**Small humanoid companion robot for receptions and fairs**

**Who needs it and why**
- We staff reception desks and fair stands, and build the equipment that our crews take along.
- They want a small two-legged robot that greets visitors from the counter. It stands, sways, steps, turns its head, waves, takes small things, talks and shows moods on its face.
- Our five-sided badge must be recognisable in its shape and glow violet on it.

**Targets**
- 60 robots a year
- 400 mm tall when standing, within 5 mm
- Mass 2.5 kg, as crews carry several
- 50 g in each hand, at arm's length
- Head turns at least 40 degrees each way
- Each foot lifts at least 5 mm, to clear the edge of a desk mat
- 1.1 hours of standing on a charge, drawing 18 W

**Must fit**
- 11.1 V battery, as in our other equipment
- Charging from our 19 V adapters with 5.5 x 2.1 mm plugs

**Safety and service**
- Dry indoor use on hard, level counters
- One hand can stop it without pushing it over. Its drives lose power within 3 seconds, and it stays upright without power.
- Crews change the battery with one screwdriver, without opening the body.
- No cable shows in any posture.

**Cost**
- At most 4,500 dollars a robot for parts and assembly, tooling included over the first year

**Making**
- Our workshop has lathes, mills, welding, a paint booth and an electronics bench. Outside firms mould, cast, forge, print, cut and bend for us, and catalogue parts arrive within a week.

# The design

**Standing on one foot**

The hardest thing asked is a step. Lifting a foot by bending the knee gains little here: with a 26 mm thigh and a 62 mm shin, 43 degrees of knee shortens the leg from 88 to 83 mm. Longer legs would lift more, but they take height from the head and trunk. So the robot steps by rolling its weight over one foot.

The hips are 101 mm apart, so the weight must move about 50 mm sideways to stand over one ankle. The hip is 100.5 mm above the ankle's roll axis, and 20 degrees of ankle roll moves it 34 mm. The trunk leans for the rest, which also lifts the other foot. Each leg therefore needs roll at hip and ankle, besides pitch at hip, knee and ankle. I leave out hip yaw to save two drives and their mass, so the robot turns by shuffling.

For the hip I take 2.5 kg in all and 0.3 kg a leg. On one foot it holds 1.9 kg at 50.5 mm and the free leg at 101 mm: (0.096 + 0.030) x 9.81 = 1.24 N m. A low-profile 40 x 20 x 26 mm servo is rated at 0.7 N m. A larger servo would widen the hips, so I gear this one down instead. A 28-tooth pinion on a sector of a 70-tooth wheel gives 0.7 x 2.5 x 0.9 = 1.58 N m. At the servo's 2 N m stall the teeth carry 2 / 0.014 = 143 N. With module 1 and a 10 mm face, that is about 41 MPa in the pinion and 33 in the printed sector. Acetal bears some 65 MPa and sintered PA12 some 45, but only for single loads, so the teeth's fatigue in steps has to be worked out and tested.

The other leg joints take the same servo without gears. In a crouch the knee stands at most 62 x sin 20° = 21 mm ahead of the ankle, which asks 0.57 N m of the rated 0.7 even on one leg, at the 2.76 kg estimated below.

**Arms, head and hands**

Each arm has shoulder pitch and roll, elbow, wrist roll and grip. With the two neck axes that makes 22 drives. I choose serial bus servos, since each holds its own driver and encoder and a short lead runs from one to the next. Plain hobby servos would need a signal lead each back to the trunk, through the same narrow joints.

Held out level, an arm asks the shoulder for (86 g x 20 mm + 71 x 74 + 74 x 133 + 50 x 135) x 9.81 = 0.23 N m. A 23 g servo rated at 0.35 N m does that, and serves neck, shoulders and elbows. Wrist and grip take an 18 g size.

A servo's own shaft shouldn't carry alone a head that visitors push. Neck yaw and shoulder pitch therefore turn on an aluminium hub in a 20 x 27 x 4 ring bearing. The bearing's housing has wide screw holes and is tightened last, so that it centres on the hub.

Motors in the fingers would be heavy. One servo winds four tendons on a 12.8 mm spool instead. Its 0.15 N m gives 0.15 / 0.00665 / 4 = 5.6 N a tendon. At a 3.9 mm arm and a 34 mm digit, that leaves 0.65 N at the tip, before the return springs. A small spring at each tendon's end lets the other digits close when one is blocked.

**A five-sided head with a changing face**

The badge becomes the head's outline, and returns as lights in chest and palms. Fixed lamps could show only fixed eyes, so a 5-inch display lies behind one unbroken pane. The computer stands on the display's carrier, which keeps the flat cables inside the head. Only round leads pass the neck, through two curved slots. A 40 mm fan cools the computer.

**Leads that must not show**

Most leads pass close to their joint's axis. At shoulder pitch and wrist roll a servo sits on the axis, which leaves no hollow centre for a slip ring. The shoulder turns 215 degrees, so 68 mm of lead lies between two ties and rolls as a U between a drum and a trough. The lead's radius is 14.8 mm on the drum and 29.8 in the trough, so the U travels 215 x 14.8 / 44.6 = 71 degrees. The wrist has a free turn of 65 mm. Hard stops protect both leads when someone turns the joint by hand.

**Battery and stopping**

A 2.2 Ah pack at 11.1 V holds 24.4 Wh. Using 80 per cent at 18 W gives 65 minutes. It lies low in the back behind a hatch with two screws, with its socket facing out. With every one stalled, the servos take about 23 A and the rest about 1 A, so the main fuse is 25 A.

A button pressed forward on the back could topple the robot. Mine stands on a pod and is pinched downward between finger and thumb. The servos have no brakes, so the controller first lowers the arms and crouches onto stops at the knees and ankles. After two seconds the power board cuts the servo supply by itself.

**What 60 a year allows**

There are 58 kinds of nylon piece. Even at 2,000 dollars a mould, tooling adds 58 x 2,000 / 60 = 1,933 dollars to each robot, which is 43 per cent of the cost aim before anything is moulded. So these pieces are sintered in PA12, and most visible shells are tumbled, filled and painted. Walls are 2 mm on head and torso, and 1.2 to 1.8 on the shells of thighs, shins and arms. Prints vary by some tenths, so the limbs' paired shells meet on one round socket and one slot.

A wholly printed skeleton would bring that variation into the joints, so only its compact pieces, such as hip cradle and ankle cross, are printed. The frame, pelvis plate and head bracket are 2 mm 5052 sheet, laser-cut and bent, and limb links are 1.5 mm. They need no tools of their own, but ask for bend radii equal to the thickness and for relief beside the tabs. Hubs and housings are turned in 6061. Bearings, screws, servos, computer and display are bought, while the power, motion and lamp boards are our own.

**Putting it together**

Assembly starts at the pelvis plate. Each leg is built whole and hung from it by three screws. The boards follow, then the frame with its shoulder and neck drives, the battery tray, the arms and the head. The torso shells close round all this, and the battery and its hatch go in last. The back has to be held open while the rear panel's leads are plugged in.

**Check against the brief**

- Badge: the head is five-sided, and so are the violet lights in chest and palms. Whether visitors recognise it, and see it glow under a stand's lamps, is to be tested.
- Speech: a 1 W speaker faces backward, so its loudness in front has to be measured in a fair's noise.
- Height: met, 399 mm at the crown.
- Mass: missed. Head and neck 0.61, torso 1.01, arms 0.46 and legs 0.68 make about 2.76 kg. The servos alone are 0.81 kg. At this mass, with only the free side's hand full and that arm held out level, the hip would need (0.105 + 0.034 + 0.008) x 9.81 + 0.23 = 1.67 N m, above its 1.58. So the controller keeps that arm down while a foot is lifted. That leaves 1.44 N m, under a tenth below the limit and on estimated masses, so the hip drive's heating in steps is to be tested. I see no cheap way to lose 0.26 kg, as fewer servos mean fewer movements. Can your crews carry the excess, or which movements may go?
- 50 g a hand: the arm's drives suffice. The grip is to be tested, as two tips at 0.65 N and a friction of 0.6 hold 0.78 N against 0.49, before the springs take their share.
- Head turn: met, 45 degrees each way. It looks up by 8 degrees, but down by only 1 when fully turned.
- Foot lift: to be tested; I estimate 8 mm.
- Running time: missed by a minute, 65 against 66 if the draw is 18 W. The controller must let the pack give 82 per cent, which leaves no margin; to be tested. At an estimated 34 W, walking lasts 24.4 x 0.8 / 34 = 0.6 hours.
- Battery voltage and charging plug: met, with an 11.1 V pack and a 5.5 x 2.1 mm socket for 19 V.
- Indoor use: met, since dry rooms ask for no sealing. Overlapping rims are the only seals.
- Stopping: met by the pinched button and a cut after 2 seconds. Staying upright without power is missed. It depends on the arms coming down first, and even then it is to be tested. With an arm blocked it could fall off the counter, so before release the hip pitch and knee joints need spring catches that hold the crouch. With both arms level in front, each must bear 2 x 0.23 / 2 = 0.23 N m, which the servo's 0.7 N m can undo. The catches' form, spring force and room beside the stops have to be worked out, and the model doesn't have them.
- Battery change: met, two screws and one plug. But the screws cut their threads in printed nylon, which frequent changes wear out. The tray's two posts need metal inserts, and the hatch machine screws to fit them. Neither is in the model yet.
- Hidden cables: to be tested over every joint's full travel, though all run inside. The loops' life in flexing is to be tested too.
- Cost: not costed, so the 4,500 dollars stay open until parts, prints and assembly are priced. Printed shells, bent sheet, three servo sizes and pieces shared between the sides serve it.

Two traps remain. In legs, neck and arms, how far one joint may turn depends on the angle of another, and only the controller keeps to that. Its limits must be tried on every such pair before release. The two-way plugs of the chest and ear lamps also fit one another's sockets, so those leads must be checked before power goes on. With the same plugs on their leads, a mix-up could disable the stop button or the battery's thermistor. So button and rocker share a four-way plug of 1.25 mm pitch, the thermistor has a two-way one of 1 mm, and each fits only its own socket.

design.py (build123d, millimetres) builds the pieces and their assembly, and ends with product, the parts list, where each made piece names the folder of its shop programs. Its other words: bodies: what moves as one, the first standing still; joins: how the copies of a body hold; joints: a tree, each at 0 in the pose drawn; stops: copies that meet at the end of a range; couples: gears, screws, belts and cables; springs: their two ends; cables: drawn only; order: each copy with the way it comes from, and how far; show: about six seconds of the product at work; yearly: how many are made in a year; spec: the ratings, loads, sizes and flows of such a product; drives: what moves each axis; tools: tool points with their payload; balances: it walks, flies, swims or balances. Part 1 of 5:

FILE: design.py
"""Pentagone companion robot: 22 bus servos, aluminium frame and links, painted sintered-nylon shells.

Left and right are the robot's own; its left is +x and it faces -y. Sided pieces are drawn for the left.
Leg pieces stand on the floor under the hip, arm pieces hang from the shoulder's centre, hand pieces point up from the wrist.
"""

import math
from functools import cache
from itertools import accumulate
from typing import NamedTuple

from build123d import *


# ---- Skeleton
HIP_X, HIP_Z, KNEE_Z, ANKLE_Z = 50.5, 115, 89, 27
ROLL_Z = 14.5  # ankle roll axis
TOE_OUT = 16
SHOULDER_X, SHOULDER_Z = 104.5, 215
UPPER_ARM, FOREARM, WRIST_GAP = 46, 57, 0.5
WRIST_Z = -UPPER_ARM - FOREARM
NECK_Z = 264  # neck pitch axis
PHALANX, FINGERTIP = 16, 18
DIGITS = ((17, 42, 16, 25), (0.5, 48, 2, 25), (-16.5, 46.5, -6, 25), (-30, 22, -52, 30))  # knuckle x, z, spread and lean toward the palm: three fingers, thumb
DIGIT_Y = -9  # the knuckles lie near the palm, so that the digits close on it and on each other

# ---- Pose, left and right
SWAY = 3.5
POSE = {"shoulder pitch": (-33, 172), "shoulder roll": (39, 42), "elbow": (37, 15), "wrist roll": (-15, 76), "grip": (80, 0)}

# ---- General
WALL, THIN = 2, 1.6  # body shells, limb shells
SPLIT, PLAY, WIDE_PLAY, GLUE = 0.1, 0.2, 0.3, 0.1  # half the seam between shells, printed fits, the same over 100 mm, bond line
FORK, LEAD = 0.15, 0.6  # play on each side of a servo in its fork, and the lead-in of forks and pockets
SEAM_W, SEAM_DEPTH = 0.7, 0.5  # panel lines
INSET_DEPTH, INSET_PROUD = 0.8, 0.6
SHEET, PLATE = 1.5, 2  # limb links and frame, each bent at a radius of its thickness
M2, M25, M3, CLINCH_HOLE = 2.2, 2.7, 3.4, 4.2  # clearance holes; the seat of a self-clinching nut or standoff
M2_CLOSE = 2.1  # drilled where screws locate a piece or pass torque into a plastic
SMALL, LARGE = (1.7, 2.5, 4.8, 6.4), (2.3, 3.3, 6.4, 8.6)  # screws 2.2 and 2.9 for plastics: pilot, clearance, counterbore, boss
SMALL_WIDE, LARGE_WIDE = (SMALL[0], 2.7, *SMALL[2:]), (LARGE[0], 3.6, *LARGE[2:])  # coarse clearance, for screws that lie far apart in two prints
SOCKET_SLOT, MOUTH = 0.8, 0.8  # how much longer than wide a slotted socket is; the share of a counterbore's width that is opened where it grazes a skin
LARGE_GRIP = 3.5  # under the head of a 2.9 x 9.5, which leaves it two diameters of thread

SERVO_W, SERVO_CORNER, CASE_HOLE_X = 20, 5, 6
STD_HEAD, STD_TAIL, STD_FACE, STD_HORN, STD_HOLES = 10, 30, 13, 15.5, (13, 26)
MINI_HEAD, MINI_TAIL, MINI_FACE, MINI_HORN, MINI_HOLES = 9.5, 24.5, 11.5, 14.5, (13, 21)
STD_PLUG, MINI_PLUG, MICRO_PLUG = 21.5, 19, (-10, -18)  # bus sockets, from the output
BUS_SOCKET, BUS_PLUG_L = (10, 4, 5), 6.5  # width, height and depth of the socket for a JST EH plug of three ways, 3 A; the plug's length
SOCKET_FLOOR = SERVO_W / 2 - BUS_SOCKET[2]
HORN_D, HORN_T, HORN_PCD, CASE_THREAD = 16, 4, 12, 5
HORN_HOLES = [(HORN_PCD / 2 * math.cos(a), HORN_PCD / 2 * math.sin(a)) for a in (math.radians(45 + 90 * k) for k in range(4))]
MICRO_W, MICRO_HEAD, MICRO_TAIL, MICRO_H, MICRO_HORN, MICRO_HORN_D = 12, 6, 17, 24, 3, 11
MICRO_HOLES, MICRO_LUGS, LUG_T = ((0, 3), (0, -3)), ((9, -5), (-20, -20)), 1.5
LINK_R, LINK_WAIST, HORN_CENTRE, SPIGOT_H = 9, 5.5, 4, 1.2  # every horn but the micro servo's has a spigot that centres what is screwed to it

# ---- Turntable of neck and shoulders, from the wall that carries it
RING_BORE, RING_OD, RING_W = 20, 27, 4  # bearing 6704
HOUSING_D, HOUSING_H, HOUSING_BORE, HOUSING_PCD = 38, 7, 25, 32.5
HOUSING_HOLES = [(HOUSING_PCD / 2 * math.cos(a), HOUSING_PCD / 2 * math.sin(a)) for a in (math.radians(90 + 120 * k) for k in range(3))]
HOUSING_FLOAT, RING_CAP = 2.4, (25.4, 1)  # wide holes let the housing centre itself on the hub; bore and thickness of the cap that holds the outer ring
COUNTERSINK, SUNK = 4.6, 0.06  # for the servo screws under the housing
HUB_START, HUB_L, HUB_COLLAR, HUB_BORE, HUB_CROSS = 1, 12.5, 22, HORN_CENTRE, 10.3
HUB_D, RING_SEAT = RING_BORE - 0.01, RING_OD - 0.01  # the hub slides in, the outer ring is pressed
SOCKET_D, SOCKET_FLAT, SOCKET_TOP = 27, 12.5, 17.5

# ---- Pivots of hip and ankle roll: flanged bearing MF84, shoulder screw
PIVOT_D, PIVOT_OD, PIVOT_W, PIVOT_FLANGE, PIVOT_THREAD, INSERT_D, INSERT_L = 4, 8, 3, 0.6, 3.5, 4, 4
PIVOT_SEAT, BONDED_SEAT = PIVOT_OD - 0.01, PIVOT_OD + 0.05  # reamed: a press fit in aluminium, a bonded one in nylon

# ---- Legs. Rows of a skin: z, x from and to, y from and to, fullness (2 is an ellipse)
HIP_ROLL, HIP_PITCH, KNEE_BEND, ANKLE_PITCH, ANKLE_ROLL = 20, 25, 43, 20, 20  # travel; the three pitch joints end on stops, on which it rests without power
MODULE, SECTOR_TEETH, PINION_TEETH, BACKLASH = 1, 70, 28, 0.1  # hip roll gears
GEAR_W, PINION_HUB, PINION_MARK, MARK_D = 10, 2.5, (0, -10.5), 1.5
PINION_Z = HIP_Z + MODULE * (SECTOR_TEETH + PINION_TEETH) / 2
HANGER_Y, HANGER_X, DECK_Z = 16, (-35, 15), 183
HANGER_HOLES = ((-28, -4), (-28, 6), (5, 0))
CRADLE_Y = HANGER_Y + PLATE + PIVOT_FLANGE - PIVOT_W
THIGH = ((84, -22.6, 22.6, -22.6, 22.6, 2), (90, -23.2, 23.2, -23.2, 23.2, 2), (96, -24.4, 24.4, -24.4, 24.4, 2),
    (104, -25.3, 25.3, -25.3, 25.3, 2), (112, -25.3, 25.3, -25.3, 25.3, 2), (121, -25, 25, -25, 25, 2))
CUFF_WALL, CUFF_BOTTOM, CUFF_TOP, CUFF_SLOPE, SHROUD_BAND = 1.3, 88.5, 106.5, 23, 8
THIGH_SCREW_X, THIGH_SCREW_Z, THIGH_WAIST, LINK_WING = 21.5, (HIP_Z + KNEE_Z) / 2, 6.5, 12.5
BARB_Y, BARB_Z, CUFF_TONGUE = 23.75, 97.6, (6, 95.8, 104)  # the barb's tip; width, free end and root of its tongue
SHIN = ((13, -21, 31, -28, 28, 2.2), (22, -24.6, 35.6, -30, 30, 2.2), (35, -26.5, 38, -31, 31, 2.2), (50, -26.5, 36.5, -30.5, 30.5, 2.2),
    (65, -26, 34, -30, 30, 2.2), (80, -25, 30.5, -29, 29, 2.25), (90, -24.5, 28, -28.2, 28.2, 2.3), (100, -24, 26, -27.4, 27.4, 2.3))
SHIN_SIDE = ((-40, 48), (-28.6, 48), (-23.5, 34), (-12, 19.5), (0, 14.5), (10, 20), (19, 31), (40, 33), (40, 69.5), (8, 83), (-8, 85.5), (-18, 90.5), (-26, 96), (-40, 97))
SHIN_RELIEF = ((-40, 10), (-6, 10), (-11, 27), (-19, 38), (-40, 44))  # more is cut from its outer side, where the foot rises in a lean
SHIN_MID = (KNEE_Z + ANKLE_Z) / 2
SHIN_WEB_Y, SHIN_WEB_Z, SHIN_WEB_HOLES, SHIN_BOSSES = 15, (54, 76.5), ((-5.5, 62), (5.5, 62)), (-20, 27)
CAP_D, CAP_HOLE, CAP_H, CAP_SEATS = 21, 17.4, 3.6, (-23.4, 32.8)
CAP_FLOORS = (1.8, 6)  # the rings under the inner and the outer cap
CROSS_FRONT, CROSS_REAR, CROSS_INSIDE, CROSS_CHEEK, CROSS_WALL, TOE_STOP_Z = -16, 18, 13, 3, 2.5, 35
FOOT_X = 6  # the foot's centre line, outboard of the leg's
FOOT = ((1, -27, 39, -64, 34, 2.6), (4, -28, 40, -65, 35, 2.6), (9, -28, 40, -64.5, 35, 2.6), (17, -27, 39, -62, 34, 2.7),
    (26, -24, 36, -57, 30, 2.9), (34, -19.5, 31.5, -50, 23, 3), (41, -14.5, 26.5, -42, 12, 3.2), (45, -10, 22, -35, 0, 3.2))
FOOT_SIDE = ((-70, 6.5), (45, 6.5), (45, 17), (29, 16), (16, 8.6), (-10, 8.6), (-17, 14), (-30.5, 28), (-38.5, 41.5), (-70, 41.5))  # rim lowered for the ankle's swing
PAD_T, FLOOR_Z, SOLE_TOP = 1.5, 4, 6.3
SOLE_SCREWS = ((FOOT_X - 18.5, -52), (FOOT_X + 18.5, -52), (FOOT_X - 20, 21), (FOOT_X + 20, 21))
SOLE_PAD = (32.2, -62.5, 33, 32)  # half width, front, back, corner radius
TOE_W, TOE_H, TOE_Z = 33, 8.5, 12.3
EDGE_SENSOR, EDGE_SENSOR_Y, SENSOR_PLUG_X = (23, 7, 7), -54.5, 5.6

# ---- Torso
TORSO = ((127, -83, 83, -57, 57, 2.5), (133, -88, 88, -61, 61, 2.5), (145, -95, 95, -66, 66, 2.6), (163, -101.5, 101.5, -71, 71, 2.6),
    (185, -104, 104, -73, 73, 2.7), (205, -105, 105, -72.5, 72.5, 2.8), (221, -104.5, 104.5, -70, 70, 2.9), (231, -102.5, 102.5, -65, 65, 3),
    (237, -100, 100, -56, 56, 3.1), (240.3, -97.5, 97.5, -39, 39, 3.2), (243, -94.5, 94.5, -21, 21, 3.2), (245.2, -90, 90, -6.5, 6.5, 3.2))  # the top falls to front and back for the head's nod
PELVIS = ((96.5, -13, 13, -22, 22, 2.4), (98.5, -25, 25, -34, 34, 2.5), (104, -41, 41, -45, 45, 2.7),
    (112, -58, 58, -51.5, 51.5, 2.7), (120, -72, 72, -54.5, 54.5, 2.6), (126.6, -81, 81, -55.5, 55.5, 2.5))
HIP_SOCKET, HIP_SOCKET_R, HIP_SCOOP_D = (47.5, 112.5), 31, 74
NECK_HOLE, COLLAR_TOP, BALL_R = 54, 250, 22
DISH_X, DISH_R = 98, 24.5  # the floor of the recess round each shoulder ball
HARNESS_R, HARNESS_W, HARNESS_ARC = 22.4, 5.4, (22, 68)  # two slots that pass the head's leads with their plugs on; degrees from the front
TORSO_SCREWS, TORSO_MOUTHS = ((74, 238), (85, 147)), ((90, 22), (-30, 32.5))  # each counterbore is opened toward this angle, from this y on
PELVIS_LUG = (18, 48, 131.5)
TAB_X, TAB_W, TAB_Y, TAB_Z = 81, 14, 38, {-1: 172, 1: 196}  # frame tabs for the shells
FRAME_X, FRAME_Y, FRAME_TOP, FRAME_FOOT = 62, 29, 236, 78
FRAME_SCREW, TRAY_SCREW, TRAY_BOSS = (73, -22), (73, 22), 13
CHEST_Z = 188.5
CHEST_LIGHT = (32.5, 25.2, 20.6, 4.5, -75.3, 3)  # rim, ring outside and inside (to the corners), corner radius, front, acrylic
BATTERY, BATTERY_Y, BATTERY_Z, BATTERY_STOP = (105, 24, 34), 38.5, 154.5, 8  # its ends stand clear of the side stops, for finger and thumb
BATTERY_PLAY, FOAM, FOAM_X, FOAM_GAP = 0.5, (10, 30, 3), 40, 2  # the pads are squeezed by a third
XT60, XT60_Y, XT60_Z = (15.6, 8.2, 16), 50, 177.5  # the pack's socket, with its mouth toward the hatch
PACK_WAY = (-5.5, 5.5, 14.5, 33.5, 1.5)  # its lead goes up through the pelvis plate here
GROMMET_AT, GROMMET_HOLE = (3, -14), 14  # the legs' leads go down through the pelvis plate here
HATCH_W, HATCH_SCREW, HATCH_SEAT = 158, (73, 158.5), 40.5
HATCH_CORNERS = (18, 8)  # radii below and above; the lower ones keep its rim off the steep part of the shell
HATCH_FLANGE = (64, 42, 174)  # at its ends the rim runs in as a flange, with a square edge: from this x, to this y, below this z
PANEL_W, PANEL_H, PANEL_Y, PANEL_Z, PANEL_SCREW = 104, 26, 55, 216, 48
ROCKER_X, STOP_X, SPEAKER_X, JACK_X, SPEAKER_D = 32, 8, -15, -36, 20
STOP_SEAT, STOP_OUT, STOP_NUT = 9, 21, (12, 16, 3)  # the stop button stands on a pod, to be pinched between finger and thumb

# ---- Boards
PCB, LED_PCB, STANDOFF_H = 1.6, 1, 7
BOARD_W, POWER_L, MOTION_L, POWER_AT, MOTION_AT = 54, 114, 54, (-32, 1), (32, 31)
POWER_HOLES, MOTION_HOLES = ([(x, y) for x in (-23.5, 23.5) for y in rows] for rows in ((-53.5, 6.5, 53.5), (-23.5, 23.5)))
CHAINS = {-19.5: ("right hip", "left arm", "right arm", "neck", "shoulders"), 19.5: ("left hip", "right thigh", "left thigh", "right ankle", "left ankle")}
POWER_PLUGS = {**{name: (x, 7.5 * k - 46) for x, names in CHAINS.items() for k, name in enumerate(names)}, "battery": (17, 36), "thermistor": (13, 24),
    "charge": (21.5, 24), "link": (-13, 44), "stop": (-9, 33.25), "switch": (-9, 35.75), "chassis": (-24, 48)}  # stop and switch share one plug of four ways
MOTION_PLUGS = {"link": (-21.5, 6), "speaker": (22, 10), "head power": (-12, -22), "head signals": (-12, -15.5), "chest": (-1.5, -22),
    "left ear": (-1.5, -15.5), "right ear": (-21.5, -12)}
PLUG_PITCH = {"charge": 2.5, "speaker": 1.5, "head signals": 1.5, "stop": 1.25, "switch": 1.25, "thermistor": 1}  # JST XH, ZH, GH and SH, which don't mate with each other or with the other leads' PH sockets of 2 mm pitch
LAMP_PLUG, PALM_PLUG = (0, -9), (0, -6.2)
LIGHT_BOARD, PALM_BOARD = (44, 3, 9, 9), (21, 2, 5, 6)  # diameter, lamps on each of five sides, radius of the clocking peg, depth behind the lens

# ---- Head. Pentagons: apex z, shoulder x and z, base x and z, radii of the three
HEAD = (404, 97.5, 338, 89, 246.5, 26, 24, 16)
HEAD_FACE, HEAD_BACK = (393, 89.5, 333, 76, 251.5, 18, 17, 14), (378, 72, 329, 66, 268, 18, 18, 16)
BEZEL = (384, 82, 329.5, 68, 255.3, 12, 12, 12)
FACE_Y, CHEEK_Y, HEAD_SPLIT, NAPE_Y, BACK_Y = -58, -38, -33, 35, 62
NOD = 8  # the head's underside rises at this angle behind the neck, so that it can look up however it is turned
BEZEL_W, WINDOW_Y, WINDOW_T, TRIM_W, TRIM_T = 7, -52, 2, 4, 1.5
EYE_X, EYE_Z, EYE_D, SMILE_Z, SMILE_R, SMILE_W = 36, 302.3, 25, 294, 9, 5.4
CAMERA_Z, CAMERA_HOLE_X, DISPLAY, DISPLAY_Z, CARRIER_Y = 354, 8, (121, 5, 76), 301, -43.2
CARRIER_SCREWS = ((69.5, 275), (77, 315))
COMPUTER_AT, COMPUTER_HOLES = (10, -33, 322), ((-39, -24.5), (-39, 24.5), (19, -24.5), (19, 24.5))  # 85 x 56, holes at 58 x 49
COMPUTER_POSTS = [(COMPUTER_AT[0] + u, COMPUTER_AT[2] - v) for u, v in COMPUTER_HOLES]
FAN, FAN_T, FAN_BORE, FAN_Y, FAN_Z, FAN_HOLES = 40, 10, 38, 52.5, 332, ((-16, -16), (-16, 16), (16, -16), (16, 16))  # it blows at the computer
VENT, VENT_PITCH, OUTLET = 3, 5, (30, 52)
HEAD_SCREWS = ((0, 391), (88, 333.5), (-88, 333.5), (80.5, 255.5), (-80.5, 255.5))
HEAD_MOUTHS = ((90, 47.5), (25, 45), (155, 45), (-65, 23), (-115, 23))  # each counterbore is opened toward this angle, from this y on
YOKE_CHEEK, HEAD_WEB_Y, HEAD_WEB_HOLES = 2.2, 34, (285, 297)
EAR_Y, EAR_Z, EAR_D, EAR_FACE_D, EAR_H, EAR_RING_D, EAR_CAP_D, EAR_SCREW = 2, 284.5, 65, 53, 12, 50, 29, 14
HEAD_LEAN = math.degrees(math.atan2(HEAD[1] - HEAD[3], HEAD[2] - HEAD[4]))
NAPE_RISE = NAPE_Y * math.tan(math.radians(NOD))
NAPE = (*HEAD[:3], HEAD[3] + NAPE_RISE * math.tan(math.radians(HEAD_LEAN)), HEAD[4] + NAPE_RISE, *HEAD[5:])
EAR_X = HEAD[3] + (EAR_Z - HEAD[4]) * math.tan(math.radians(HEAD_LEAN))
EAR_BOARD_Z, MIC_Y, MIC_Z, MIC_D, MIC_L = 5.2, -29, 5, 6, 2.7  # in the ear's frame

# ---- Arms
ELBOW_R = 21
WHITE_ARM = ((-67, -4, 4, -4, 4, 2), (-64, -11, 11, -11, 11, 2), (-57, -18, 18, -18, 18, 2), (-46, -20.5, 21, -21, 21, 2),
    (-36, -17.5, 22.5, -20, 20, 2.3), (-26, -15, 24, -20, 20, 2.5), (-16, -13.5, 24, -20.3, 20.3, 2.5), (-7, -13, 22, -20, 20, 2.5))
BLACK_ARM = ((-67, -4, 4, -4, 4, 2), (-64, -11, 11, -11, 11, 2), (-57, -18, 18, -18, 18, 2), (-46, -20.5, 20.5, -21, 21, 2),
    (-36, -17.5, 17, -19.6, 19.6, 2.3), (-26, -16.5, 15.3, -19.2, 19.2, 2.5), (-16, -16, 14.5, -19.4, 19.4, 2.5), (-7, -16, 14, -19.4, 19.4, 2.5))
ARM_WALL, ARM_SCREW_X, ARM_SCREW_Z, ARM_RINGS = 1.3, 9, -28, (-26, -34)
ARM_SEAM = ((-12, -32), (-5, -30.4), (3, -30.2), (9, -33.2), (16, -37.6), (22, -46))
FOREARM_PROFILE = ((-5, 24.2), (2, 26.2), (13, 28.4), (28, 29.5), (43, 29.2), (52, 28), (55.6, 27), (57, 25.4))  # along, radius
FOREARM_SKIN = tuple((-UPPER_ARM - a, -r, r, -r, r, 2) for a, r in reversed(FOREARM_PROFILE))
CROOK = ((-8, 6), (-14.5, -2), (-20, -8), (-26, -12.5), (-33, -14), (-33, 6))  # cut down for the elbow's swing
FOREARM_SCREWS = ((24.5, 34, -1), (-24, 23, 1), (23.5, 12.5, 1))  # x, along, side of the head
FOREARM_SOCKETS, FOREARM_MOUTH = ("round", "slot", None), 6.5  # one spigot locates the shells and one clocks them; the counterbores are opened from this y on
FOREARM_SCREW_COVERS = ("Forearm inset", "Inner plug", "Outer plug")
FOREARM_INSETS = {"Forearm inset": (-117.5, 19, 7, 43), "Elbow cap": (0, 20, 13.5, 26.5), "Inner plug": (58, 13, 16, 30), "Outer plug": (-60, 13, 6, 19)}  # angle from the back, width, along from and to
WRIST_SERVO_Z, WRIST_HUB_D, WRIST_HUB_L, WRIST_PIN_D, WRIST_PIN_Z = WRIST_Z + 7.5, 13.9, 13, 2.3, 5
DISC_BORE, DISC_D, DISC_FLAT, DISC_FLANGE, DISC_T = 14, 32, 15, 34.5, 4.5  # the wrist's bearing disc
WRIST_COLLAR, WRIST_PLAY = (18, 1.4), 0.1  # the hub's collar bears a pull on the hand, and a ring on the hand a push
WRIST_WAY, WRIST_SLOT = 12.5, 4  # radius and width of the way for the hand's lead and its plug
STEP_DOWN, STEP_DOWN_AT = (18, 5, 11), (0, 19.5, -81)  # the 6 V supply of wrist and hand

# ---- Service loops: a lead is tied on both sides of each shoulder pitch and wrist roll joint, and lies free between the ties
BUS_D, HAND_BUS_D = 2.2, 1.8  # over the three cores of the arm's and the hand's lead
TIE_W, TIE_T, TIE_EYE, TIE_HEAD, TIE_ROOM = 1.8, 0.8, 4.2, (3.2, 2.4), 0.5  # a tie's strap, its eye's length round lead and bar, its head's width and height, room to thread it
LOOP_L, LOOP_BEND, LOOP_X = 68, 7.5, -26.8  # at the shoulder: length between the ties, radius of the U that rolls between drum and guide, and its plane
DRUM_D, DRUM_GAP, GROOVE_W, GROOVE_DEPTH, GROOVE_LIP = 27.2, 18, 2.6, 4, 0.8  # the lead leaves the drum for its plug through the gap
GROOVE_X = (LOOP_X - GROOVE_W / 2, LOOP_X + GROOVE_W / 2)
DRUM_R = (DRUM_D + BUS_D + PLAY) / 2  # to the middle of the lead
GUIDE_R = DRUM_R + 2 * LOOP_BEND
DRUM_TIE, GUIDE_TIE, GUIDE_END = 60, 40, 123  # degrees from straight down toward the back
RAIL_FRONT, RAIL_FLOOR, RAIL_TIE = -23, 3.2, (-19, -24.3)  # the guide's rail keeps the standing lead under the drum
GUIDE_SCREW, GUIDE_FOOT = (84.5, -12), 3
FOREARM_TIE, TIE_POST = (10.5, -13, -73.5), (7, 3)  # at the wrist, 65 of lead lie between this tie and the hand's; width and thickness of its post
HAND_TIE, TIE_BAR = (-WRIST_WAY, 0, 3.5), 4.8  # and the length of its bar
ARM_LEAD_BOW = (9, 6)  # the slack of the lead from shoulder to elbow lies so far aside in the upper arm, left and right

# ---- Hard stops of the joints that no shell ends, for when they are turned by hand without power
NECK_YAW, SHOULDER_PITCH, WRIST_ROLL, OVERRUN = 45, (-40, 175), 90, 3  # travel, and how far beyond it a stop lies
ROLL_LEDGE_X, ROLL_LEDGE_H = 22.5, 10  # a ledge at each end of the hip's sector meets the pinion's tips
NECK_LUG_R, NECK_LUG_ARC, NECK_LUG_H = (19.5, 23.2), 16, 5  # the yoke's lug runs between two ribs of the same arc in the collar
BALL_LUG_X, BALL_LUG_W, BALL_LUG_R, DISH_RIB_R = (-16.5, -13.5), 18, 23.5, (20, 25)  # the ball's lug meets the ends of a rib behind the torso's dish
WRIST_PEG_D, WRIST_PEG_H, WRIST_PEG_ANGLE = 3.4, 2.5, 20  # a peg on each side of the hand's lead meets the end of the disc's slot

# ---- Hands: thumb toward -x, palm toward -y
PALM = ((0, -26.5, 26, -15.5, 15.5, 2.4), (4, -29.5, 27, -16.5, 16.5, 2.45), (12, -32.5, 27.8, -17, 17, 2.5), (21, -33, 27.8, -17, 17, 2.6),
    (30, -29.5, 27, -16, 15.5, 2.6), (38, -26, 24.5, -15, 11.5, 2.7), (43, -24, 19, -14, 7, 2.7), (46, -19, 9, -12, 2, 2.5))
PALM_ROOM = ((2, -24.8, 24.2, -14, 14, 2.4), (5, -27.5, 25.3, -15, 15, 2.45), (12, -29, 26, -15.3, 15.3, 2.5),
    (21, -25, 26, -15.3, 15.3, 2.6), (29, -23, 24.5, -14.4, 14, 2.7), (34, -22.5, 19, -13.8, 11.5, 2.8), (39, -21, 8, -13, 8.5, 2.8))
PALM_SEAMS = (((19, -1), (16, 4), (9, 6.8), (-5, 6.2), (-15.6, 3.8)), ((-22.5, 17.5), (-17, 9.3), (-15.6, -1)), ((18.5, 31), (16, 24.5), (14, 19.6)))
PALM_LIGHT, PALM_LIGHT_AT = (14.3, 10.8, 8.4, 2, -18, 1.5), (-4.5, 21)
GRIP_AT, HAND_SCREWS = (-7, 27), ((21.3, 22), (-21, 8.5))
SCREW_PLUGS, PLUG_L = (10.9, 13.3, 16.2), 3  # how far out the plugs over the hand's three screws end
SPOOL_D, SPOOL_FLANGE, SPOOL_L, TENDON_HOLE = 12.8, 15, 5, 1.5  # a quarter turn winds in 10.4, the two hinges' 5.2 each
POST_D, POST_L, FINGER_POST, THUMB_POST = 2.5, 20, (-9.3, 36.2, 9), (-14.3, 15.3, 12)  # dowels that turn the tendons, held at both ends: x, z, y of the glued end
FINGER_D, TIP_D, KNUCKLE_D, JOINT_R, JOINT_GAP, KNUCKLE_SEAT, KNUCKLE_COLLAR = 13.4, 12.8, 14.4, 5.2, 1.8, 4, 18
TONGUE, SLOT, STEM, HEEL = 2.6, 2.2, (8, -5.5, 3, 3.6), 4  # the stem's width, front, back and length; where the heel begins
STEM_WAY = 4.5  # its pocket has no floor, and is cut so much deeper
PIN_D, PIN_L, PIN_TIGHT, PIN_FREE = 2, 10, 1.95, 2.1  # a solid pin whose knurled end bites in one drilled cheek; the tongue is reamed
TIP_CORE, TIP_CAP_BORE, TIP_CAP_Z, TIP_POCKET = 10.6, 10.3, 4.4, (4.4, -1.5, 7.8)  # the soft cap is stretched over the core; diameter, y and floor of the pocket
TIP_SPRING, FERRULE = (0.45, 4, 6.5), (3.2, 1.5)  # wire, outside and fitted length of the spring that ends each tendon
TENDON_ARM, CURL = 3.9, 0.7  # with equal springs, each hinge of a free finger turns 0.7 of the spool's angle
SPRING_WIRE, SPRING_R, SPRING_L, SPRING_LEG = 0.3, 1.5, 1.8, 6.3
SPRING_LEG_X = SPRING_L / 2 - 0.25

CUT, KEEP = Mode.SUBTRACT, Mode.INTERSECT
X, Y, Z = Vector(1, 0, 0), Vector(0, 1, 0), Vector(0, 0, 1)


# ================================================================ Sketches and features
def outline(points, radius=0, inset=0):
    """A closed sketch through (u, v) or (u, v, radius), counter-clockwise, with round corners."""
    corners = []
    for before, here, after in zip([points[-1], *points[:-1]], points, [*points[1:], points[0]]):
        p = Vector(here[:2])
        a, b = (Vector(before[:2]) - p).normalized(), (Vector(after[:2]) - p).normalized()
        half, mid = math.radians(a.get_angle(b)) / 2, (a + b).normalized()
        p += mid * (inset / math.sin(half))
        r = here[2] if len(here) > 2 else radius
        r = r and max(r - inset, 0.4)
        corners.append((p + a * (r / math.tan(half)), p + mid * (r / math.sin(half) - r), p + b * (r / math.tan(half)), r))
    edges = []
    for (start, middle, end, r), following in zip(corners, [*corners[1:], corners[0]]):
        edges += [Edge.make_three_point_arc(start, middle, end)] if r else []
        edges += [Edge.make_line(end, following[0])] if (following[0] - end).length > 1e-6 else []
    return Face(Wire(edges))


def oblong(u0, u1, v0, v1, radius=0, inset=0):
    return outline(((u0, v0), (u1, v0), (u1, v1), (u0, v1)), radius, inset)


def disc(d, u=0, v=0):
    return Pos(u, v) * Face(Wire.make_circle(d / 2))


def arc_band(inner, outer, start, end):
    """The part of a ring between two angles, counter-clockwise from +u."""
    a, b = (Edge.make_circle(r, start_angle=start, end_angle=end) for r in (inner, outer))
    return Face(Wire([b, Edge.make_line(b @ 1, a @ 1), a, Edge.make_line(a @ 0, b @ 0)]))


def pentagon(sizes, inset=0):
    apex, sx, sz, bx, bz, ra, rs, rb = sizes
    return outline(((0, apex, ra), (-sx, sz, rs), (-bx, bz, rb), (bx, bz, rb), (sx, sz, rs)), inset=inset)


def five(r, start=90):
    return [(r * math.cos(a), r * math.sin(a)) for a in (math.radians(start + 72 * k) for k in range(5))]


def stroke(points, width=SEAM_W):
    """A narrow band along a smooth line."""
    line = Edge.make_spline([Vector(p) for p in points])
    spots = [(line @ (k / 16), (line % (k / 16)).cross(Z) * (width / 2)) for k in range(17)]
    a, b = [p + n for p, n in spots], [p - n for p, n in spots]
    return Face(Wire([Edge.make_spline(a), Edge.make_line(a[-1], b[-1]), Edge.make_spline(b[::-1]), Edge.make_line(b[0], a[0])]))


def laid(sketch, axis, at):
    """The sketch, standing across an axis: (u, v) is (y, z) across X, (x, z) across Y and (x, y) across Z."""
    plane = Plane.YZ if axis == X else Plane.XZ if axis == Y else Plane.XY
    return Pos(axis * at) * (plane * sketch)


def prism(sketch, axis, a, b):
    return Solid.extrude(laid(sketch, axis, a), axis * (b - a))


def pad(sketch, axis, a, b, mode=Mode.ADD):
    """Extrudes a sketch from a to b along an axis."""
    extrude(laid(sketch, axis, min(a, b)), abs(b - a), dir=axis, mode=mode)


def posts(spots, d, axis, a, b, mode=Mode.ADD):
    extrude([laid(disc(d, *spot), axis, min(a, b)) for spot in spots], abs(b - a), dir=axis, mode=mode)


def holes(spots, d, axis, a, b):
    posts(spots, d, axis, a, b, CUT)


def turned(profile, mode=Mode.ADD):
    """Revolves (radius, z) corners about Z."""
    revolve(Plane.XZ * outline(profile), Axis.Z, mode=mode)


def ball(r, at=(0, 0, 0)):
    return Pos(at) * Rot(20, 35, 0) * Solid.make_sphere(r)


def both(spots):
    """The spots and their mirror images across u = 0."""
    return [(s * u, *rest) for u, *rest in spots for s in (1, -1)]


def about(centre, spots):
    return [(centre[0] + u, centre[1] + v) for u, v in spots]


def even(rows, count):
    """Rows at even steps, on curves through the given ones that never overshoot."""
    steps = [math.hypot(b[0] - a[0], max(abs(v - u) for u, v in zip(a[1:5], b[1:5]))) for a, b in zip(rows, rows[1:])]
    rates = [[(v - u) / h for u, v in zip(a, b)] for a, b, h in zip(rows, rows[1:], steps)]
    slopes = [rates[0], *([2 * p * q / (p + q) if p * q > 0 else 0 for p, q in zip(a, b)] for a, b in zip(rates, rates[1:])), rates[-1]]
    run = [0, *accumulate(steps)]
    for i in range(count):
        s = i * run[-1] / (count - 1)
        k = min(sum(r <= s for r in run) - 1, len(steps) - 1)
        t, h = (s - run[k]) / steps[k], steps[k]
        yield [(1 + 2 * t) * (1 - t) ** 2 * a + t * (1 - t) ** 2 * h * p + t * t * (3 - 2 * t) * b + t * t * (t - 1) * h * q for a,
            b, p, q in zip(rows[k], rows[k + 1], slopes[k], slopes[k + 1])]


@cache
def skin(rows, depth=0, closed=""):
    """A smooth solid along Z through the rows, or the solid that lies depth under it; closed names the ends ("top", "bottom") that have a wall."""
    low, high = rows[0][0], rows[-1][0]
    start, end = low + depth * (1 if "bottom" in closed else -0.1), high - depth * (1 if "top" in closed else -0.1)
    sections = []
    for z, x0, x1, y0, y1, n in even(rows, 2 * len(rows) - 2):
        a, b, centre = (x1 - x0) / 2 - depth, (y1 - y0) / 2 - depth, Vector((x0 + x1) / 2, (y0 + y1) / 2, start + (z - low) * (end - start) / (high - low))
        turns = [(math.cos(k * math.pi / 12), math.sin(k * math.pi / 12)) for k in range(13)]
        arc = [Vector(a * c, b * s) * (abs(c) ** n + abs(s) ** n) ** (-1 / n) for c, s in turns]
        way = Y * (b * math.pi / 12)
        sections.append(Wire([Edge.make_spline([centre + p * s for p in arc], [way * s, way * -s], parameters=list(range(13)), scale=False) for s in (1, -1)]))
    return Solid.make_loft(sections)


def half(side):
    """All that lies in front of the seam (-1) or behind it (1)."""
    return prism(oblong(-150, 150, -150, 450), Y, side * SPLIT, side * 150)


def engrave(tools, rows, depth=SEAM_DEPTH, closed=""):
    """Sinks the tools' footprint into a skin: panel lines and the seats of insets."""
    for tool in tools:
        add(tool - skin(rows, depth, closed), mode=CUT)


def inlay(tool, rows, proud=INSET_PROUD, closed=""):
    """The inset that fills such a seat."""
    add(tool & skin(rows, -proud, closed))
    add(skin(rows, INSET_DEPTH - GLUE, closed), mode=CUT)


def clamp_bosses(spots, size, side, head, within, grip=3, sockets=("round", "slot")):
    """Bosses that meet on the seam: with a counterbore and a socket where the screw's head lies, else with a pilot hole and a spigot.

    A round socket locates the shells, and a slot along x clocks them however they have shrunk; with None the bosses meet flat.
    """
    pilot, clear, bore, boss = size
    seat = bore - 0.6
    shapes = {"round": disc(seat), "slot": oblong(-(seat + SOCKET_SLOT) / 2, (seat + SOCKET_SLOT) / 2, -seat / 2, seat / 2, seat / 2)}
    for spot, socket in zip(spots, sockets):
        add(prism(disc(boss, *spot), Y, 0, side * 90) & within)
        if socket and head:
            pad(Pos(spot) * shapes[socket], Y, 0, side * 1.2, CUT)
        elif socket:
            posts([spot], seat - PLAY, Y, 0, -side)
    if head:
        holes(spots, clear, Y, 0, side * grip)
        holes(spots, bore, Y, side * grip, side * 100)
    else:
        holes(spots, pilot, Y, -side, side * 8)


def bore_mouth(spot, d, toward, start):
    """The notch that opens a counterbore to the side where it grazes a skin, so that the wall ends square and not in a feather."""
    return prism(Pos(spot) * Rot(0, 0, toward) * oblong(0, 2 * d, -MOUTH * d / 2, MOUTH * d / 2), Y, start, math.copysign(100, start))


def mirrored(part):
    with BuildPart() as other:
        mirror(part, about=Plane.YZ)
    return other.part


def flank(teeth, radius):
    """Half the angle of an involute tooth at a radius."""
    pitch, angle = MODULE * teeth / 2, math.radians(20)
    roll = math.acos(min(pitch * math.cos(angle) / radius, 1))
    return (math.pi * MODULE / 2 - BACKLASH) / (2 * pitch) + math.tan(angle) - angle - math.tan(roll) + roll


def gear(teeth, angles):
    """A wheel with teeth at the angles from +v, or a sector if they don't go all round."""
    pitch = MODULE * teeth / 2
    radii = [pitch + MODULE * f for f in (-1.25, -0.6, 0, 0.5, 1)]
    at = lambda r, a: Vector(-r * math.sin(a), r * math.cos(a))
    sides = [[at(r, math.radians(a) + way * flank(teeth, r)) for r in radii[::-way]] for a in angles for way in (-1, 1)]
    edges = [Edge.make_spline(side) for side in sides] + [Edge.make_line(a[-1], b[0]) for a, b in zip(sides, sides[1:])]
    ends = [sides[-1][-1], sides[0][0]] if len(angles) == teeth else [sides[-1][-1], sides[-1][-1] * 0.93, sides[0][0] * 0.93, sides[0][0]]
    return Face(Wire(edges + [Edge.make_line(a, b) for a, b in zip(ends, ends[1:])]))


def channel(u0, u1, web, tip, t):
    """The section of a sheet bent into a U: outside from u0 to u1, the web's outside at v = web, the legs' ends at v = tip."""
    inner = web + math.copysign(t, tip - web)
    return outline(((u0, tip), (u0, web, 2 * t), (u1, web, 2 * t), (u1, tip), (u1 - t, tip), (u1 - t, inner, t), (u0 + t, inner, t), (u0 + t, tip)))


def mouth(half_width, at, way):
    """The section of a lead-in: a gap that ends at v = at widens there; way is +1 if it opens toward +v."""
    w, inner = half_width, at - way * LEAD
    corners = ((-w, inner), (w, inner), (w + LEAD, at), (-w - LEAD, at))
    return outline(corners[::way])


def swung(point, centre, degrees):
    """A point of a sketch, turned counter-clockwise about another."""
    return tuple(Vector(centre) + (Vector(point) - Vector(centre)).rotate(Axis.Z, degrees))[:2]


# ================================================================ Bought parts
def case_holes(rows):
    return both([(CASE_HOLE_X, -y) for y in rows])


def bus_socket():
    """The section of a keyed bus socket, its width along v."""
    w, h = BUS_SOCKET[0] / 2, BUS_SOCKET[1] / 2
    return outline(((-h, -w), (h, -w), (h, w - 1), (h - 1, w), (-h, w)))


def servo_case(head, tail, face, horn, rows, plug):
    with BuildPart() as case:
        w = SERVO_W / 2
        pad(outline(((-w, -tail, 1.5), (w, -tail, 1.5), (w, head, SERVO_CORNER), (-w, head, SERVO_CORNER))), Z, -face, face)
        holes([(0, 0)], 6.1, Z, -face, face)
        for s in (1, -1):
            holes([(0, 0)], HORN_D + 0.4, Z, s * (horn - HORN_T - 0.1), s * face)
            holes(case_holes(rows), 2, Z, s * (face - CASE_THREAD), s * face)
            pad(Pos(-plug, 0) * bus_socket(), X, s * SOCKET_FLOOR, s * w, CUT)  # in and out
    return case.part


def servo_output(horn):
    with BuildPart() as output:
        Cylinder(3, 2 * horn)
        for s in (1, -1):
            posts([(0, 0)], HORN_D, Z, s * (horn - HORN_T), s * horn)
            posts([(0, 0)], HORN_CENTRE - 0.06, Z, s * horn, s * (horn + SPIGOT_H))
            holes(HORN_HOLES, 2, Z, s * (horn - HORN_T), s * horn)
        chamfer([e for e in output.edges() if abs(e.center().Z) > horn + 1 and e.is_closed], 0.3)
    return output.part


def make_standard_servo():
    return servo_case(STD_HEAD, STD_TAIL, STD_FACE, STD_HORN, STD_HOLES, STD_PLUG)


def make_standard_horn():
    return servo_output(STD_HORN)


def make_mini_servo():
    return servo_case(MINI_HEAD, MINI_TAIL, MINI_FACE, MINI_HORN, MINI_HOLES, MINI_PLUG)


def make_mini_horn():
    return servo_output(MINI_HORN)


def make_micro_servo():
    with BuildPart() as case:
        pad(oblong(-MICRO_W / 2, MICRO_W / 2, -MICRO_TAIL, MICRO_HEAD, 1), Z, -MICRO_H, 0)
        for y, z in MICRO_LUGS:
            pad(oblong(min(y - 2.4, 0), max(y + 2.4, 0), z - 2.4, z + 2.4, 2), X, -LUG_T / 2, LUG_T / 2)
        holes(MICRO_LUGS, SMALL[1], X, -1, 1)
        for s in (1, -1):
            pad(Pos(MICRO_PLUG) * oblong(-3.1, 3.1, -1.8, 1.8), X, s * (MICRO_W / 2 - 2), s * MICRO_W / 2, CUT)  # bus sockets for Pico-SPOX plugs, 2.5 A
        holes([(0, 0)], 4.1, Z, -6.1, 0)
        holes([(0, 0)], MICRO_HORN_D - 1.6, Z, -1.1, 0)
    return case.part


def make_micro_horn():
    with BuildPart() as horn:
        turned(((0, -6), (2, -6), (2, -1), (4.6, -1), (4.6, 0.1), (MICRO_HORN_D / 2, 0.1), (MICRO_HORN_D / 2, MICRO_HORN), (0, MICRO_HORN)))
        holes(MICRO_HOLES, 2, Z, -1, MICRO_HORN)
    return horn.part


def ring(bore, outside, width):
    with BuildPart() as part:
        turned(((bore / 2, 0), (outside / 2, 0), (outside / 2, width), (bore / 2, width)))
    return part.part


def outer_ring(bore, shield, outside, width, flange=0):
    """A bearing's outer ring with its balls and shields."""
    with BuildPart() as part:
        add(ring(bore, outside, width))
        holes([(0, 0)], shield, Z, 0, 0.2)
        holes([(0, 0)], shield, Z, width - 0.2, width)
        if flange:
            add(Pos(0, 0, width - flange) * ring(outside, outside + 1.2, flange))
    return part.part


def make_turntable_inner_ring():
    return ring(RING_BORE, 22.4, RING_W)


def make_turntable_outer_ring():
    return outer_ring(22.45, 25, RING_OD, RING_W)


def make_pivot_inner_ring():
    return ring(PIVOT_D, 5.4, PIVOT_W)


def make_pivot_outer_ring():
    return outer_ring(5.45, 7, PIVOT_OD, PIVOT_W, PIVOT_FLANGE)


def make_pivot_screw():
    with BuildPart() as screw:
        r, tip = PIVOT_D / 2 - 0.01, -PIVOT_W - PIVOT_THREAD
        turned(((0, tip), (1.2, tip), (1.5, tip + 0.3), (1.5, -PIVOT_W), (r, -PIVOT_W), (r, 0), (3, 0), (3, 1.7), (2.7, 2), (0, 2)))
        with BuildSketch(Plane.XY.offset(2)):
            RegularPolygon(1, 6, major_radius=False)
        extrude(amount=-1.4, mode=CUT)
    return screw.part


@cache
def screw(d, length, head_d, head_h, point):
    with BuildPart() as part:
        tip = 0.2 if point > 1 else d / 2 - point
        turned(((0, -length), (tip, -length), (d / 2, point - length), (d / 2, 0), (head_d / 2, 0), (head_d / 2, 0.45 * head_h), (0.3 * head_d, head_h), (0, head_h)))
        with BuildSketch(Plane.XY.offset(head_h)):
            Rectangle(0.5 * head_d, 0.12 * head_d)
            Rectangle(0.12 * head_d, 0.5 * head_d)
        extrude(amount=-0.55 * head_h, mode=CUT)
    return part.part


def make_machine_screw(d, length):
    return screw(d, length, *{2: (4, 1.6), 2.5: (5, 2.1), 3: (5.6, 2.4)}[d], 0.12 * d)


def make_tapping_screw(d, length):
    return screw(d, length, *{2.2: (4.2, 1.83), 2.9: (5.5, 2.41)}[d], 0.8 * d)


def make_countersunk_screw():
    with BuildPart() as part:
        turned(((0, -6), (0.8, -6), (1, -5.8), (1, -1.24), (2.24, 0), (0, 0)))
        with BuildSketch():
            RegularPolygon(0.65, 6, major_radius=False)
        extrude(amount=-0.8, mode=CUT)
    return part.part


def make_insert():
    with BuildPart() as insert:
        turned(((1.5, -INSERT_L), (INSERT_D / 2, -INSERT_L), (INSERT_D / 2, 0), (1.5, 0)))
    return insert.part


def make_clinch_nut(d):
    with BuildPart() as nut:
        turned(((d / 2, -0.9), (CLINCH_HOLE / 2, -0.9), (CLINCH_HOLE / 2, 0), (3.15, 0), (3.15, 1.5), (d / 2, 1.5)))
    return nut.part


def make_standoff():
    return ring(2.5, CLINCH_HOLE, STANDOFF_H)


def dowel(d, length):
    with BuildPart() as pin:
        posts([(0, 0)], d, Z, 0, length)
        chamfer(pin.edges().filter_by(GeomType.CIRCLE), d / 10)
    return pin.part


def make_finger_pin():
    return dowel(PIN_D, PIN_L)


def make_finger_spring(bent):
    """Five coils round the pin, with a leg in each segment; it sits 55 degrees from free when the finger is straight. The coils are one ring"""
    with BuildPart() as spring:
        posts([(0, 0)], 2 * SPRING_R + SPRING_WIRE, X, -SPRING_L / 2, SPRING_L / 2)
        holes([(0, 0)], 2 * SPRING_R - SPRING_WIRE, X, -SPRING_L / 2, SPRING_L / 2)
        add(prism(disc(SPRING_WIRE - 0.02, -SPRING_LEG_X, SPRING_R), Z, -SPRING_LEG, 0.1))
        add(Rot(bent, 0, 0) * prism(disc(SPRING_WIRE - 0.02, SPRING_LEG_X, SPRING_R), Z, -0.1, SPRING_LEG))
    return spring.part


def make_tendon_post():
    return dowel(POST_D, POST_L)

def make_tendon_spring():
    """It gives 4 mm at 2 N/mm, so the other digits close on when one is held, and no tendon takes the whole spool."""
    wire, outside, length = TIP_SPRING
    with BuildPart() as spring:
        with BuildLine() as coil:
            Helix((length - wire) / 5, length - wire, (outside - wire) / 2, (0, 0, wire / 2))
        with BuildSketch(Plane(coil.line @ 0, z_dir=coil.line % 0)):
            Circle(wire / 2)
        sweep(is_frenet=True)
    return spring.part


def make_tendon_ferrule():
    return ring(0.6, *FERRULE)


def make_fingertip_cap():
    with BuildPart() as cap:
        r, bore, dome = TIP_D / 2, TIP_CAP_BORE / 2, FINGERTIP - (TIP_D - TIP_CORE) / 2
        turned(((bore, TIP_CAP_Z), (r, TIP_CAP_Z), (r, FINGERTIP, r - 0.2), (0, FINGERTIP), (0, dome), (bore, dome, bore - 0.2)))
    return cap.part


def make_step_down():
    with BuildPart() as unit:
        Box(*STEP_DOWN)
        fillet(unit.edges().filter_by(Axis.X), 1)
    return unit.part


def make_blanking_plug():
    """Soft, with two ribs that are squeezed in the counterbore."""
    with BuildPart() as plug:
        r = SMALL[2] / 2
        turned(((0, -PLUG_L), (r - 0.3, -PLUG_L), (r + 0.15, -2.2), (r - 0.1, -2), (r + 0.15, -1.2), (r, -1), (r, 0), (0, 0)))
    return plug.part


def tie_eye(grow=0):
    """The inside of a cable tie that is drawn tight: the lead lies in its end at u = 0, and the bar toward -u."""
    return oblong(-TIE_EYE, 0, -BUS_D / 2, BUS_D / 2, TIE_T, -grow)


def tie_head(grow=0):
    w, h = TIE_HEAD[0] / 2 + grow, TIE_HEAD[1] + grow
    return prism(Pos(-TIE_EYE / 2, BUS_D / 2) * oblong(-w, w, 0, h), X, -w, w)


def make_cable_tie():
    with BuildPart() as tie:
        pad(tie_eye(TIE_T), X, -TIE_W / 2, TIE_W / 2)
        pad(tie_eye(), X, -TIE_W / 2, TIE_W / 2, CUT)
        add(tie_head())
    return tie.part


def make_grommet():
    with BuildPart() as grommet:
        r = GROMMET_HOLE / 2
        turned(((r - 1.5, -1.5, 1), (r + 1.5, -1.5, 1), (r + 1.5, 0), (r, 0), (r, PLATE), (r + 1.5, PLATE), (r + 1.5, PLATE + 1.5, 1), (r - 1.5, PLATE + 1.5, 1)))
    return grommet.part


def xt60_outline(inset=0):
    """The section of an XT60 connector; its chamfered end is the key."""
    w, h = XT60[0] / 2, XT60[1] / 2
    return outline(((-w, -h), (w - 2.6, -h), (w, 2.6 - h), (w, h - 2.6), (w - 2.6, h), (-w, h)), inset=inset)


def make_battery_socket():
    with BuildPart() as socket:
        pad(xt60_outline(), Z, -XT60[2], 0)
        pad(xt60_outline(0.7), Z, -7.7, 0, CUT)
        posts(both([(3.6, 0)]), 3.5, Z, -XT60[2] - 4.5, -1)  # pins and solder cups
    return socket.part


def make_battery_plug():
    with BuildPart() as plug:
        pad(xt60_outline(), Z, 0, 8.3)
        pad(xt60_outline(0.75), Z, -7.5, 0)
        holes(both([(3.6, 0)]), 3.5, Z, -7.5, -0.5)
    return plug.part


def make_battery():
    with BuildPart() as pack:
        Box(*BATTERY)
        fillet(pack.edges().filter_by(Axis.X), 2)
    return pack.part


def make_computer():
    with BuildPart() as board:
        pad(oblong(-42.5, 42.5, -28, 28, 3), Z, 0, PCB)
        holes(COMPUTER_HOLES, M25, Z, 0, PCB)
        for y, width, height in ((-19, 13.2, 16), (-1, 13.2, 16), (17.7, 16, 13.5)):  # USB and Ethernet
            pad(oblong(25, 44, y - width / 2, y + width / 2), Z, PCB, PCB + height)
        pad(oblong(-35.4, 15.4, 22, 27), Z, PCB, PCB + 8.5)  # 40-pin header
        pad(oblong(-21, -6, -3, 12), Z, PCB, PCB + 7)  # processor under its heat sink
        for x in (-18, -14.5, -11):
            pad(oblong(x, x + 2, -3, 12), Z, PCB + 3, PCB + 7, CUT)
        pad(oblong(-40, -37, -11, 11), Z, PCB, PCB + 5.5)  # display socket
        pad(oblong(2, 5, -27, -6), Z, PCB, PCB + 5.5)  # camera socket
    return board.part


def make_display():
    with BuildPart() as panel:
        Box(*DISPLAY)
    return panel.part


def make_display_eye():
    with BuildPart() as lit:
        with BuildSketch() as shape:
            Circle(EYE_D / 2)
            with Locations((0, -20.5)):
                Circle(14.5, mode=CUT)
            fillet(shape.vertices().group_by(Axis.Y)[0], 1.2)
        extrude(amount=0.2)
    return lit.part


def make_display_smile():
    with BuildPart() as lit:
        with BuildSketch():
            SlotArc(Edge.make_circle(SMILE_R, start_angle=208, end_angle=332), SMILE_W)
        extrude(amount=0.2)
    return lit.part


def make_fan():
    with BuildPart() as fan:
        pad(oblong(-FAN / 2, FAN / 2, -FAN / 2, FAN / 2, 4), Z, 0, FAN_T)
        holes([(0, 0)], FAN_BORE, Z, 0, FAN_T)
        holes(FAN_HOLES, M3, Z, 0, FAN_T)
        posts([(0, 0)], 21, Z, 1, FAN_T)
        for k in range(4):
            pad(Rot(0, 0, 90 * k) * oblong(0, FAN / 2 - 0.5, -1, 1), Z, FAN_T - 1.5, FAN_T)
    return fan.part


def make_camera():
    with BuildPart() as camera:
        pad(oblong(-11, 11, -7, 7, 1.5), Y, 0, 1)
        pad(oblong(-4.2, 4.2, -4.2, 4.2), Y, -4, 0)
        posts([(0, 0)], 6.5, Y, -8, -4)
        holes(both([(CAMERA_HOLE_X, 0)]), SMALL[1], Y, 0, 1)
    return camera.part


def make_microphone():
    with BuildPart() as capsule:
        posts([(0, 0)], MIC_D, Z, 0, MIC_L)
    return capsule.part


def make_speaker():
    with BuildPart() as speaker:
        r = SPEAKER_D / 2
        turned(((0, -6), (5.5, -6), (5.5, -3.5), (r, -2), (r, 0), (r - 1.5, 0), (4, -1.5), (0, -1)))
    return speaker.part


def make_edge_sensor():
    with BuildPart() as sensor:
        w, d, h = EDGE_SENSOR
        pad(oblong(-w / 2, w / 2, -d / 2, d / 2, 1), Z, 0, h)
        pad(oblong(-2.5, 2.5, -1.5, 1.5), Z, -1.5, 0)
        for s in (1, -1):
            pad(Pos(s * SENSOR_PLUG_X, 0) * Rot(0, 0, 90) * bus_socket(), Z, h - BUS_SOCKET[2], h, CUT)  # in and out
    return sensor.part


def make_power_switch():
    with BuildPart() as switch:
        pad(oblong(-9.5, 9.5, -6.35, 6.35), Z, -11, 0)
        pad(oblong(-10.5, 10.5, -7.5, 7.5), Z, 0, 2)
        pad(outline(((-8.3, 2), (8.3, 2), (8.3, 5), (-8.3, 3))), Y, -5, 5)
        for x in (-3.5, 3.5):
            pad(oblong(x - 0.4, x + 0.4, -2.4, 2.4), Z, -17, -11)
        for s in (1, -1):  # latches
            pad(outline(((s * 9.5, -WALL - 0.05), (s * 9.95, -WALL - 0.05), (s * 9.5, -6))), Y, -2, 2)
    return switch.part


def make_stop_button():
    with BuildPart() as button:
        turned(((0, -16), (5, -16), (5, -9), (6, -9), (6, 0), (7.5, 0), (7.5, 2), (4.5, 2), (4.5, 5), (9, 5), (9, 7), (6, 9.5), (0, 10)))
    return button.part


def make_charging_socket():
    with BuildPart() as socket:
        turned(((0, -13), (3.25, -13), (3.25, -8), (4, -8), (4, 0), (5, 0), (5, 2), (2.85, 2), (2.85, -7), (1, -7), (1, 0), (0, 0)))
    return socket.part


def make_nut(d, flats, height):
    with BuildPart() as nut:
        with BuildSketch():
            RegularPolygon(flats / 2, 6, major_radius=False)
            Circle(d / 2, mode=CUT)
        extrude(amount=height)
    return nut.part


# ================================================================ Pieces that joints share
def horn_link(length, waist=LINK_WAIST):
    """A flat link between two horns, from the origin down v."""
    with BuildPart() as link:
        with BuildSketch():
            with Locations((0, -length / 2)):
                Rectangle(2 * waist, length)
            with Locations((0, 0), (0, -length)):
                Circle(LINK_R)
                Circle(HORN_CENTRE / 2, mode=CUT)
                with Locations(*HORN_HOLES):
                    Circle(M2 / 2, mode=CUT)
        extrude(amount=SHEET)
        fillet([e for e in link.edges().filter_by(Axis.Z) if abs(abs(e.center().X) - waist) < 0.01], 3)
    return link.part


def make_thigh_link():
    with BuildPart() as link:
        add(horn_link(HIP_Z - KNEE_Z, THIGH_WAIST))
        for s in (1, -1):  # wings that meet the cradle's stops
            pad(outline(((s * 7, 0), (s * 6.5, -5.5), (s * LINK_WING, -2.5, 1), (s * LINK_WING, 0, 0.5))[::s]), Z, 0, SHEET)
        holes([(0, THIGH_SCREW_Z - HIP_Z)], CLINCH_HOLE, Z, 0, SHEET)  # for the shroud
    return link.part


def make_arm_link():
    with BuildPart() as link:
        add(horn_link(UPPER_ARM))
        holes([(0, ARM_SCREW_Z)], 4, Z, 0, SHEET)  # for the covers' pegs
    return link.part


HUB_PROFILE = ((HUB_BORE / 2, 0), (HUB_COLLAR / 2, 0), (HUB_COLLAR / 2, HOUSING_H - RING_W - HUB_START),
    (HUB_D / 2, HOUSING_H - RING_W - HUB_START), (HUB_D / 2, HUB_L - 0.5), (HUB_D / 2 - 0.5, HUB_L), (HUB_BORE / 2, HUB_L))
HOUSING_PROFILE = ((HOUSING_BORE / 2, 0), (HOUSING_D / 2, 0), (HOUSING_D / 2, HOUSING_H - 0.3), (HOUSING_D / 2 - 0.3, HOUSING_H),
    (RING_SEAT / 2 + 0.3, HOUSING_H), (RING_SEAT / 2, HOUSING_H - 0.3), (RING_SEAT / 2, HOUSING_H - RING_W), (HOUSING_BORE / 2, HOUSING_H - RING_W))


def make_turntable_hub():
    with BuildPart() as hub:
        turned(HUB_PROFILE)
        holes(HORN_HOLES, M2, Z, 0, HUB_L)
        holes([(0, HUB_CROSS)], 2, Y, -HUB_D / 2, HUB_D / 2)  # M2
    return hub.part


def make_bearing_housing():
    with BuildPart() as housing:
        turned(HOUSING_PROFILE)
        holes(HOUSING_HOLES, HOUSING_FLOAT, Z, 0, HOUSING_H)
    return housing.part


def make_bearing_cap():
    with BuildPart() as cap:
        with BuildSketch():
            Circle(HOUSING_D / 2)
            Circle(RING_CAP[0] / 2, mode=CUT)
            with Locations(*HOUSING_HOLES):
                Circle(HOUSING_FLOAT / 2, mode=CUT)
        extrude(amount=RING_CAP[1])
    return cap.part


@cache
def hub_socket():
    """The end of a link that goes over a turntable's hub and bears on the inner ring; z = 0 is the turntable's wall."""
    with BuildPart() as socket:
        r, bore, end = SOCKET_D / 2, (RING_BORE + PLAY) / 2, HUB_START + HUB_L
        turned(((bore + 0.3, HOUSING_H), (11.4, HOUSING_H), (11.4, HOUSING_H + 1.6), (r, HOUSING_H + 1.6), (r, SOCKET_TOP),
            (0, SOCKET_TOP), (0, end + 2), (8.5, end + 2), (8.5, end + 0.1), (bore, end + 0.1), (bore, HOUSING_H + 0.3)))
        pad(oblong(-r, r, -SOCKET_FLAT, SOCKET_FLAT), Z, 0, SOCKET_TOP, KEEP)
        holes([(0, HUB_START + HUB_CROSS)], M2, Y, -r, r)
    return socket.part


def tie_place(at, bar, head, lead=BUS_D):
    """Where a tie sits on a lead whose middle is at that point; bar and head are the ways in which these lie."""
    return Plane(Vector(at) - bar * (lead / 2), x_dir=head.cross(bar), z_dir=head).location


def tie_way(place, lead=BUS_D):
    """Cuts the way for a cable tie, and leaves the bar that it binds the lead to."""
    w, reach = TIE_W / 2 + WIDE_PLAY, TIE_T + TIE_ROOM
    bar = tie_eye() & oblong(-2 * TIE_EYE, -lead, -BUS_D, BUS_D)
    way = oblong(-TIE_EYE - reach, reach, -BUS_D / 2 - reach, BUS_D / 2 + TIE_HEAD[1]) - bar
    add(place * prism(way.face(), X, -w, w), mode=CUT)
    add(place * tie_head(WIDE_PLAY), mode=CUT)


def turntable_holes(wall):
    """What a frame wall needs for a turntable that stands on this plane."""
    plain = ((HORN_D + 2, [(0, 0)]), (2, HOUSING_HOLES), (M2, case_holes(MINI_HOLES)))  # for the horn, tapped M2, for the servo's screws
    add([wall * prism(disc(d, *spot), Z, -PLATE, 0) for d, spots in plain for spot in spots], mode=CUT)
    cone = Solid.make_cone(1, COUNTERSINK / 2, COUNTERSINK / 2 - 1)
    add([wall * Pos(*spot, 1 - COUNTERSINK / 2) * cone for spot in case_holes(MINI_HOLES[:1])], mode=CUT)


# ================================================================ Legs
@cache
def make_left_hip_hanger():
    with BuildPart() as hanger:
        (inner, outer), y = HANGER_X, HANGER_Y + PLATE
        pad(channel(-y, y, DECK_Z, HIP_Z - 7, PLATE), X, inner, outer)
        pad(outline(((-7, HIP_Z - 7, 6.9), (7, HIP_Z - 7, 6.9), (7, 133, 10), (outer, 148, 6), (outer, DECK_Z + 1), (inner, DECK_Z + 1), (inner, 149, 6), (-7, 133, 10))),
            Y, -y, y, KEEP)
        holes([(0, HIP_Z)], PIVOT_SEAT, Y, -y, y)
        holes([(0, PINION_Z)], HORN_D + 2, Y, -y, 0)
        holes([(v, PINION_Z + u) for u, v in case_holes(STD_HOLES)], M2, Y, -y, 0)
        pad(oblong(-30, 9.5, PINION_Z - 10, PINION_Z + 10, 3), Y, 0, y, CUT)  # for the driver and the leg's harness
        holes(HANGER_HOLES, CLINCH_HOLE, Z, DECK_Z - PLATE, DECK_Z)
    return hanger.part
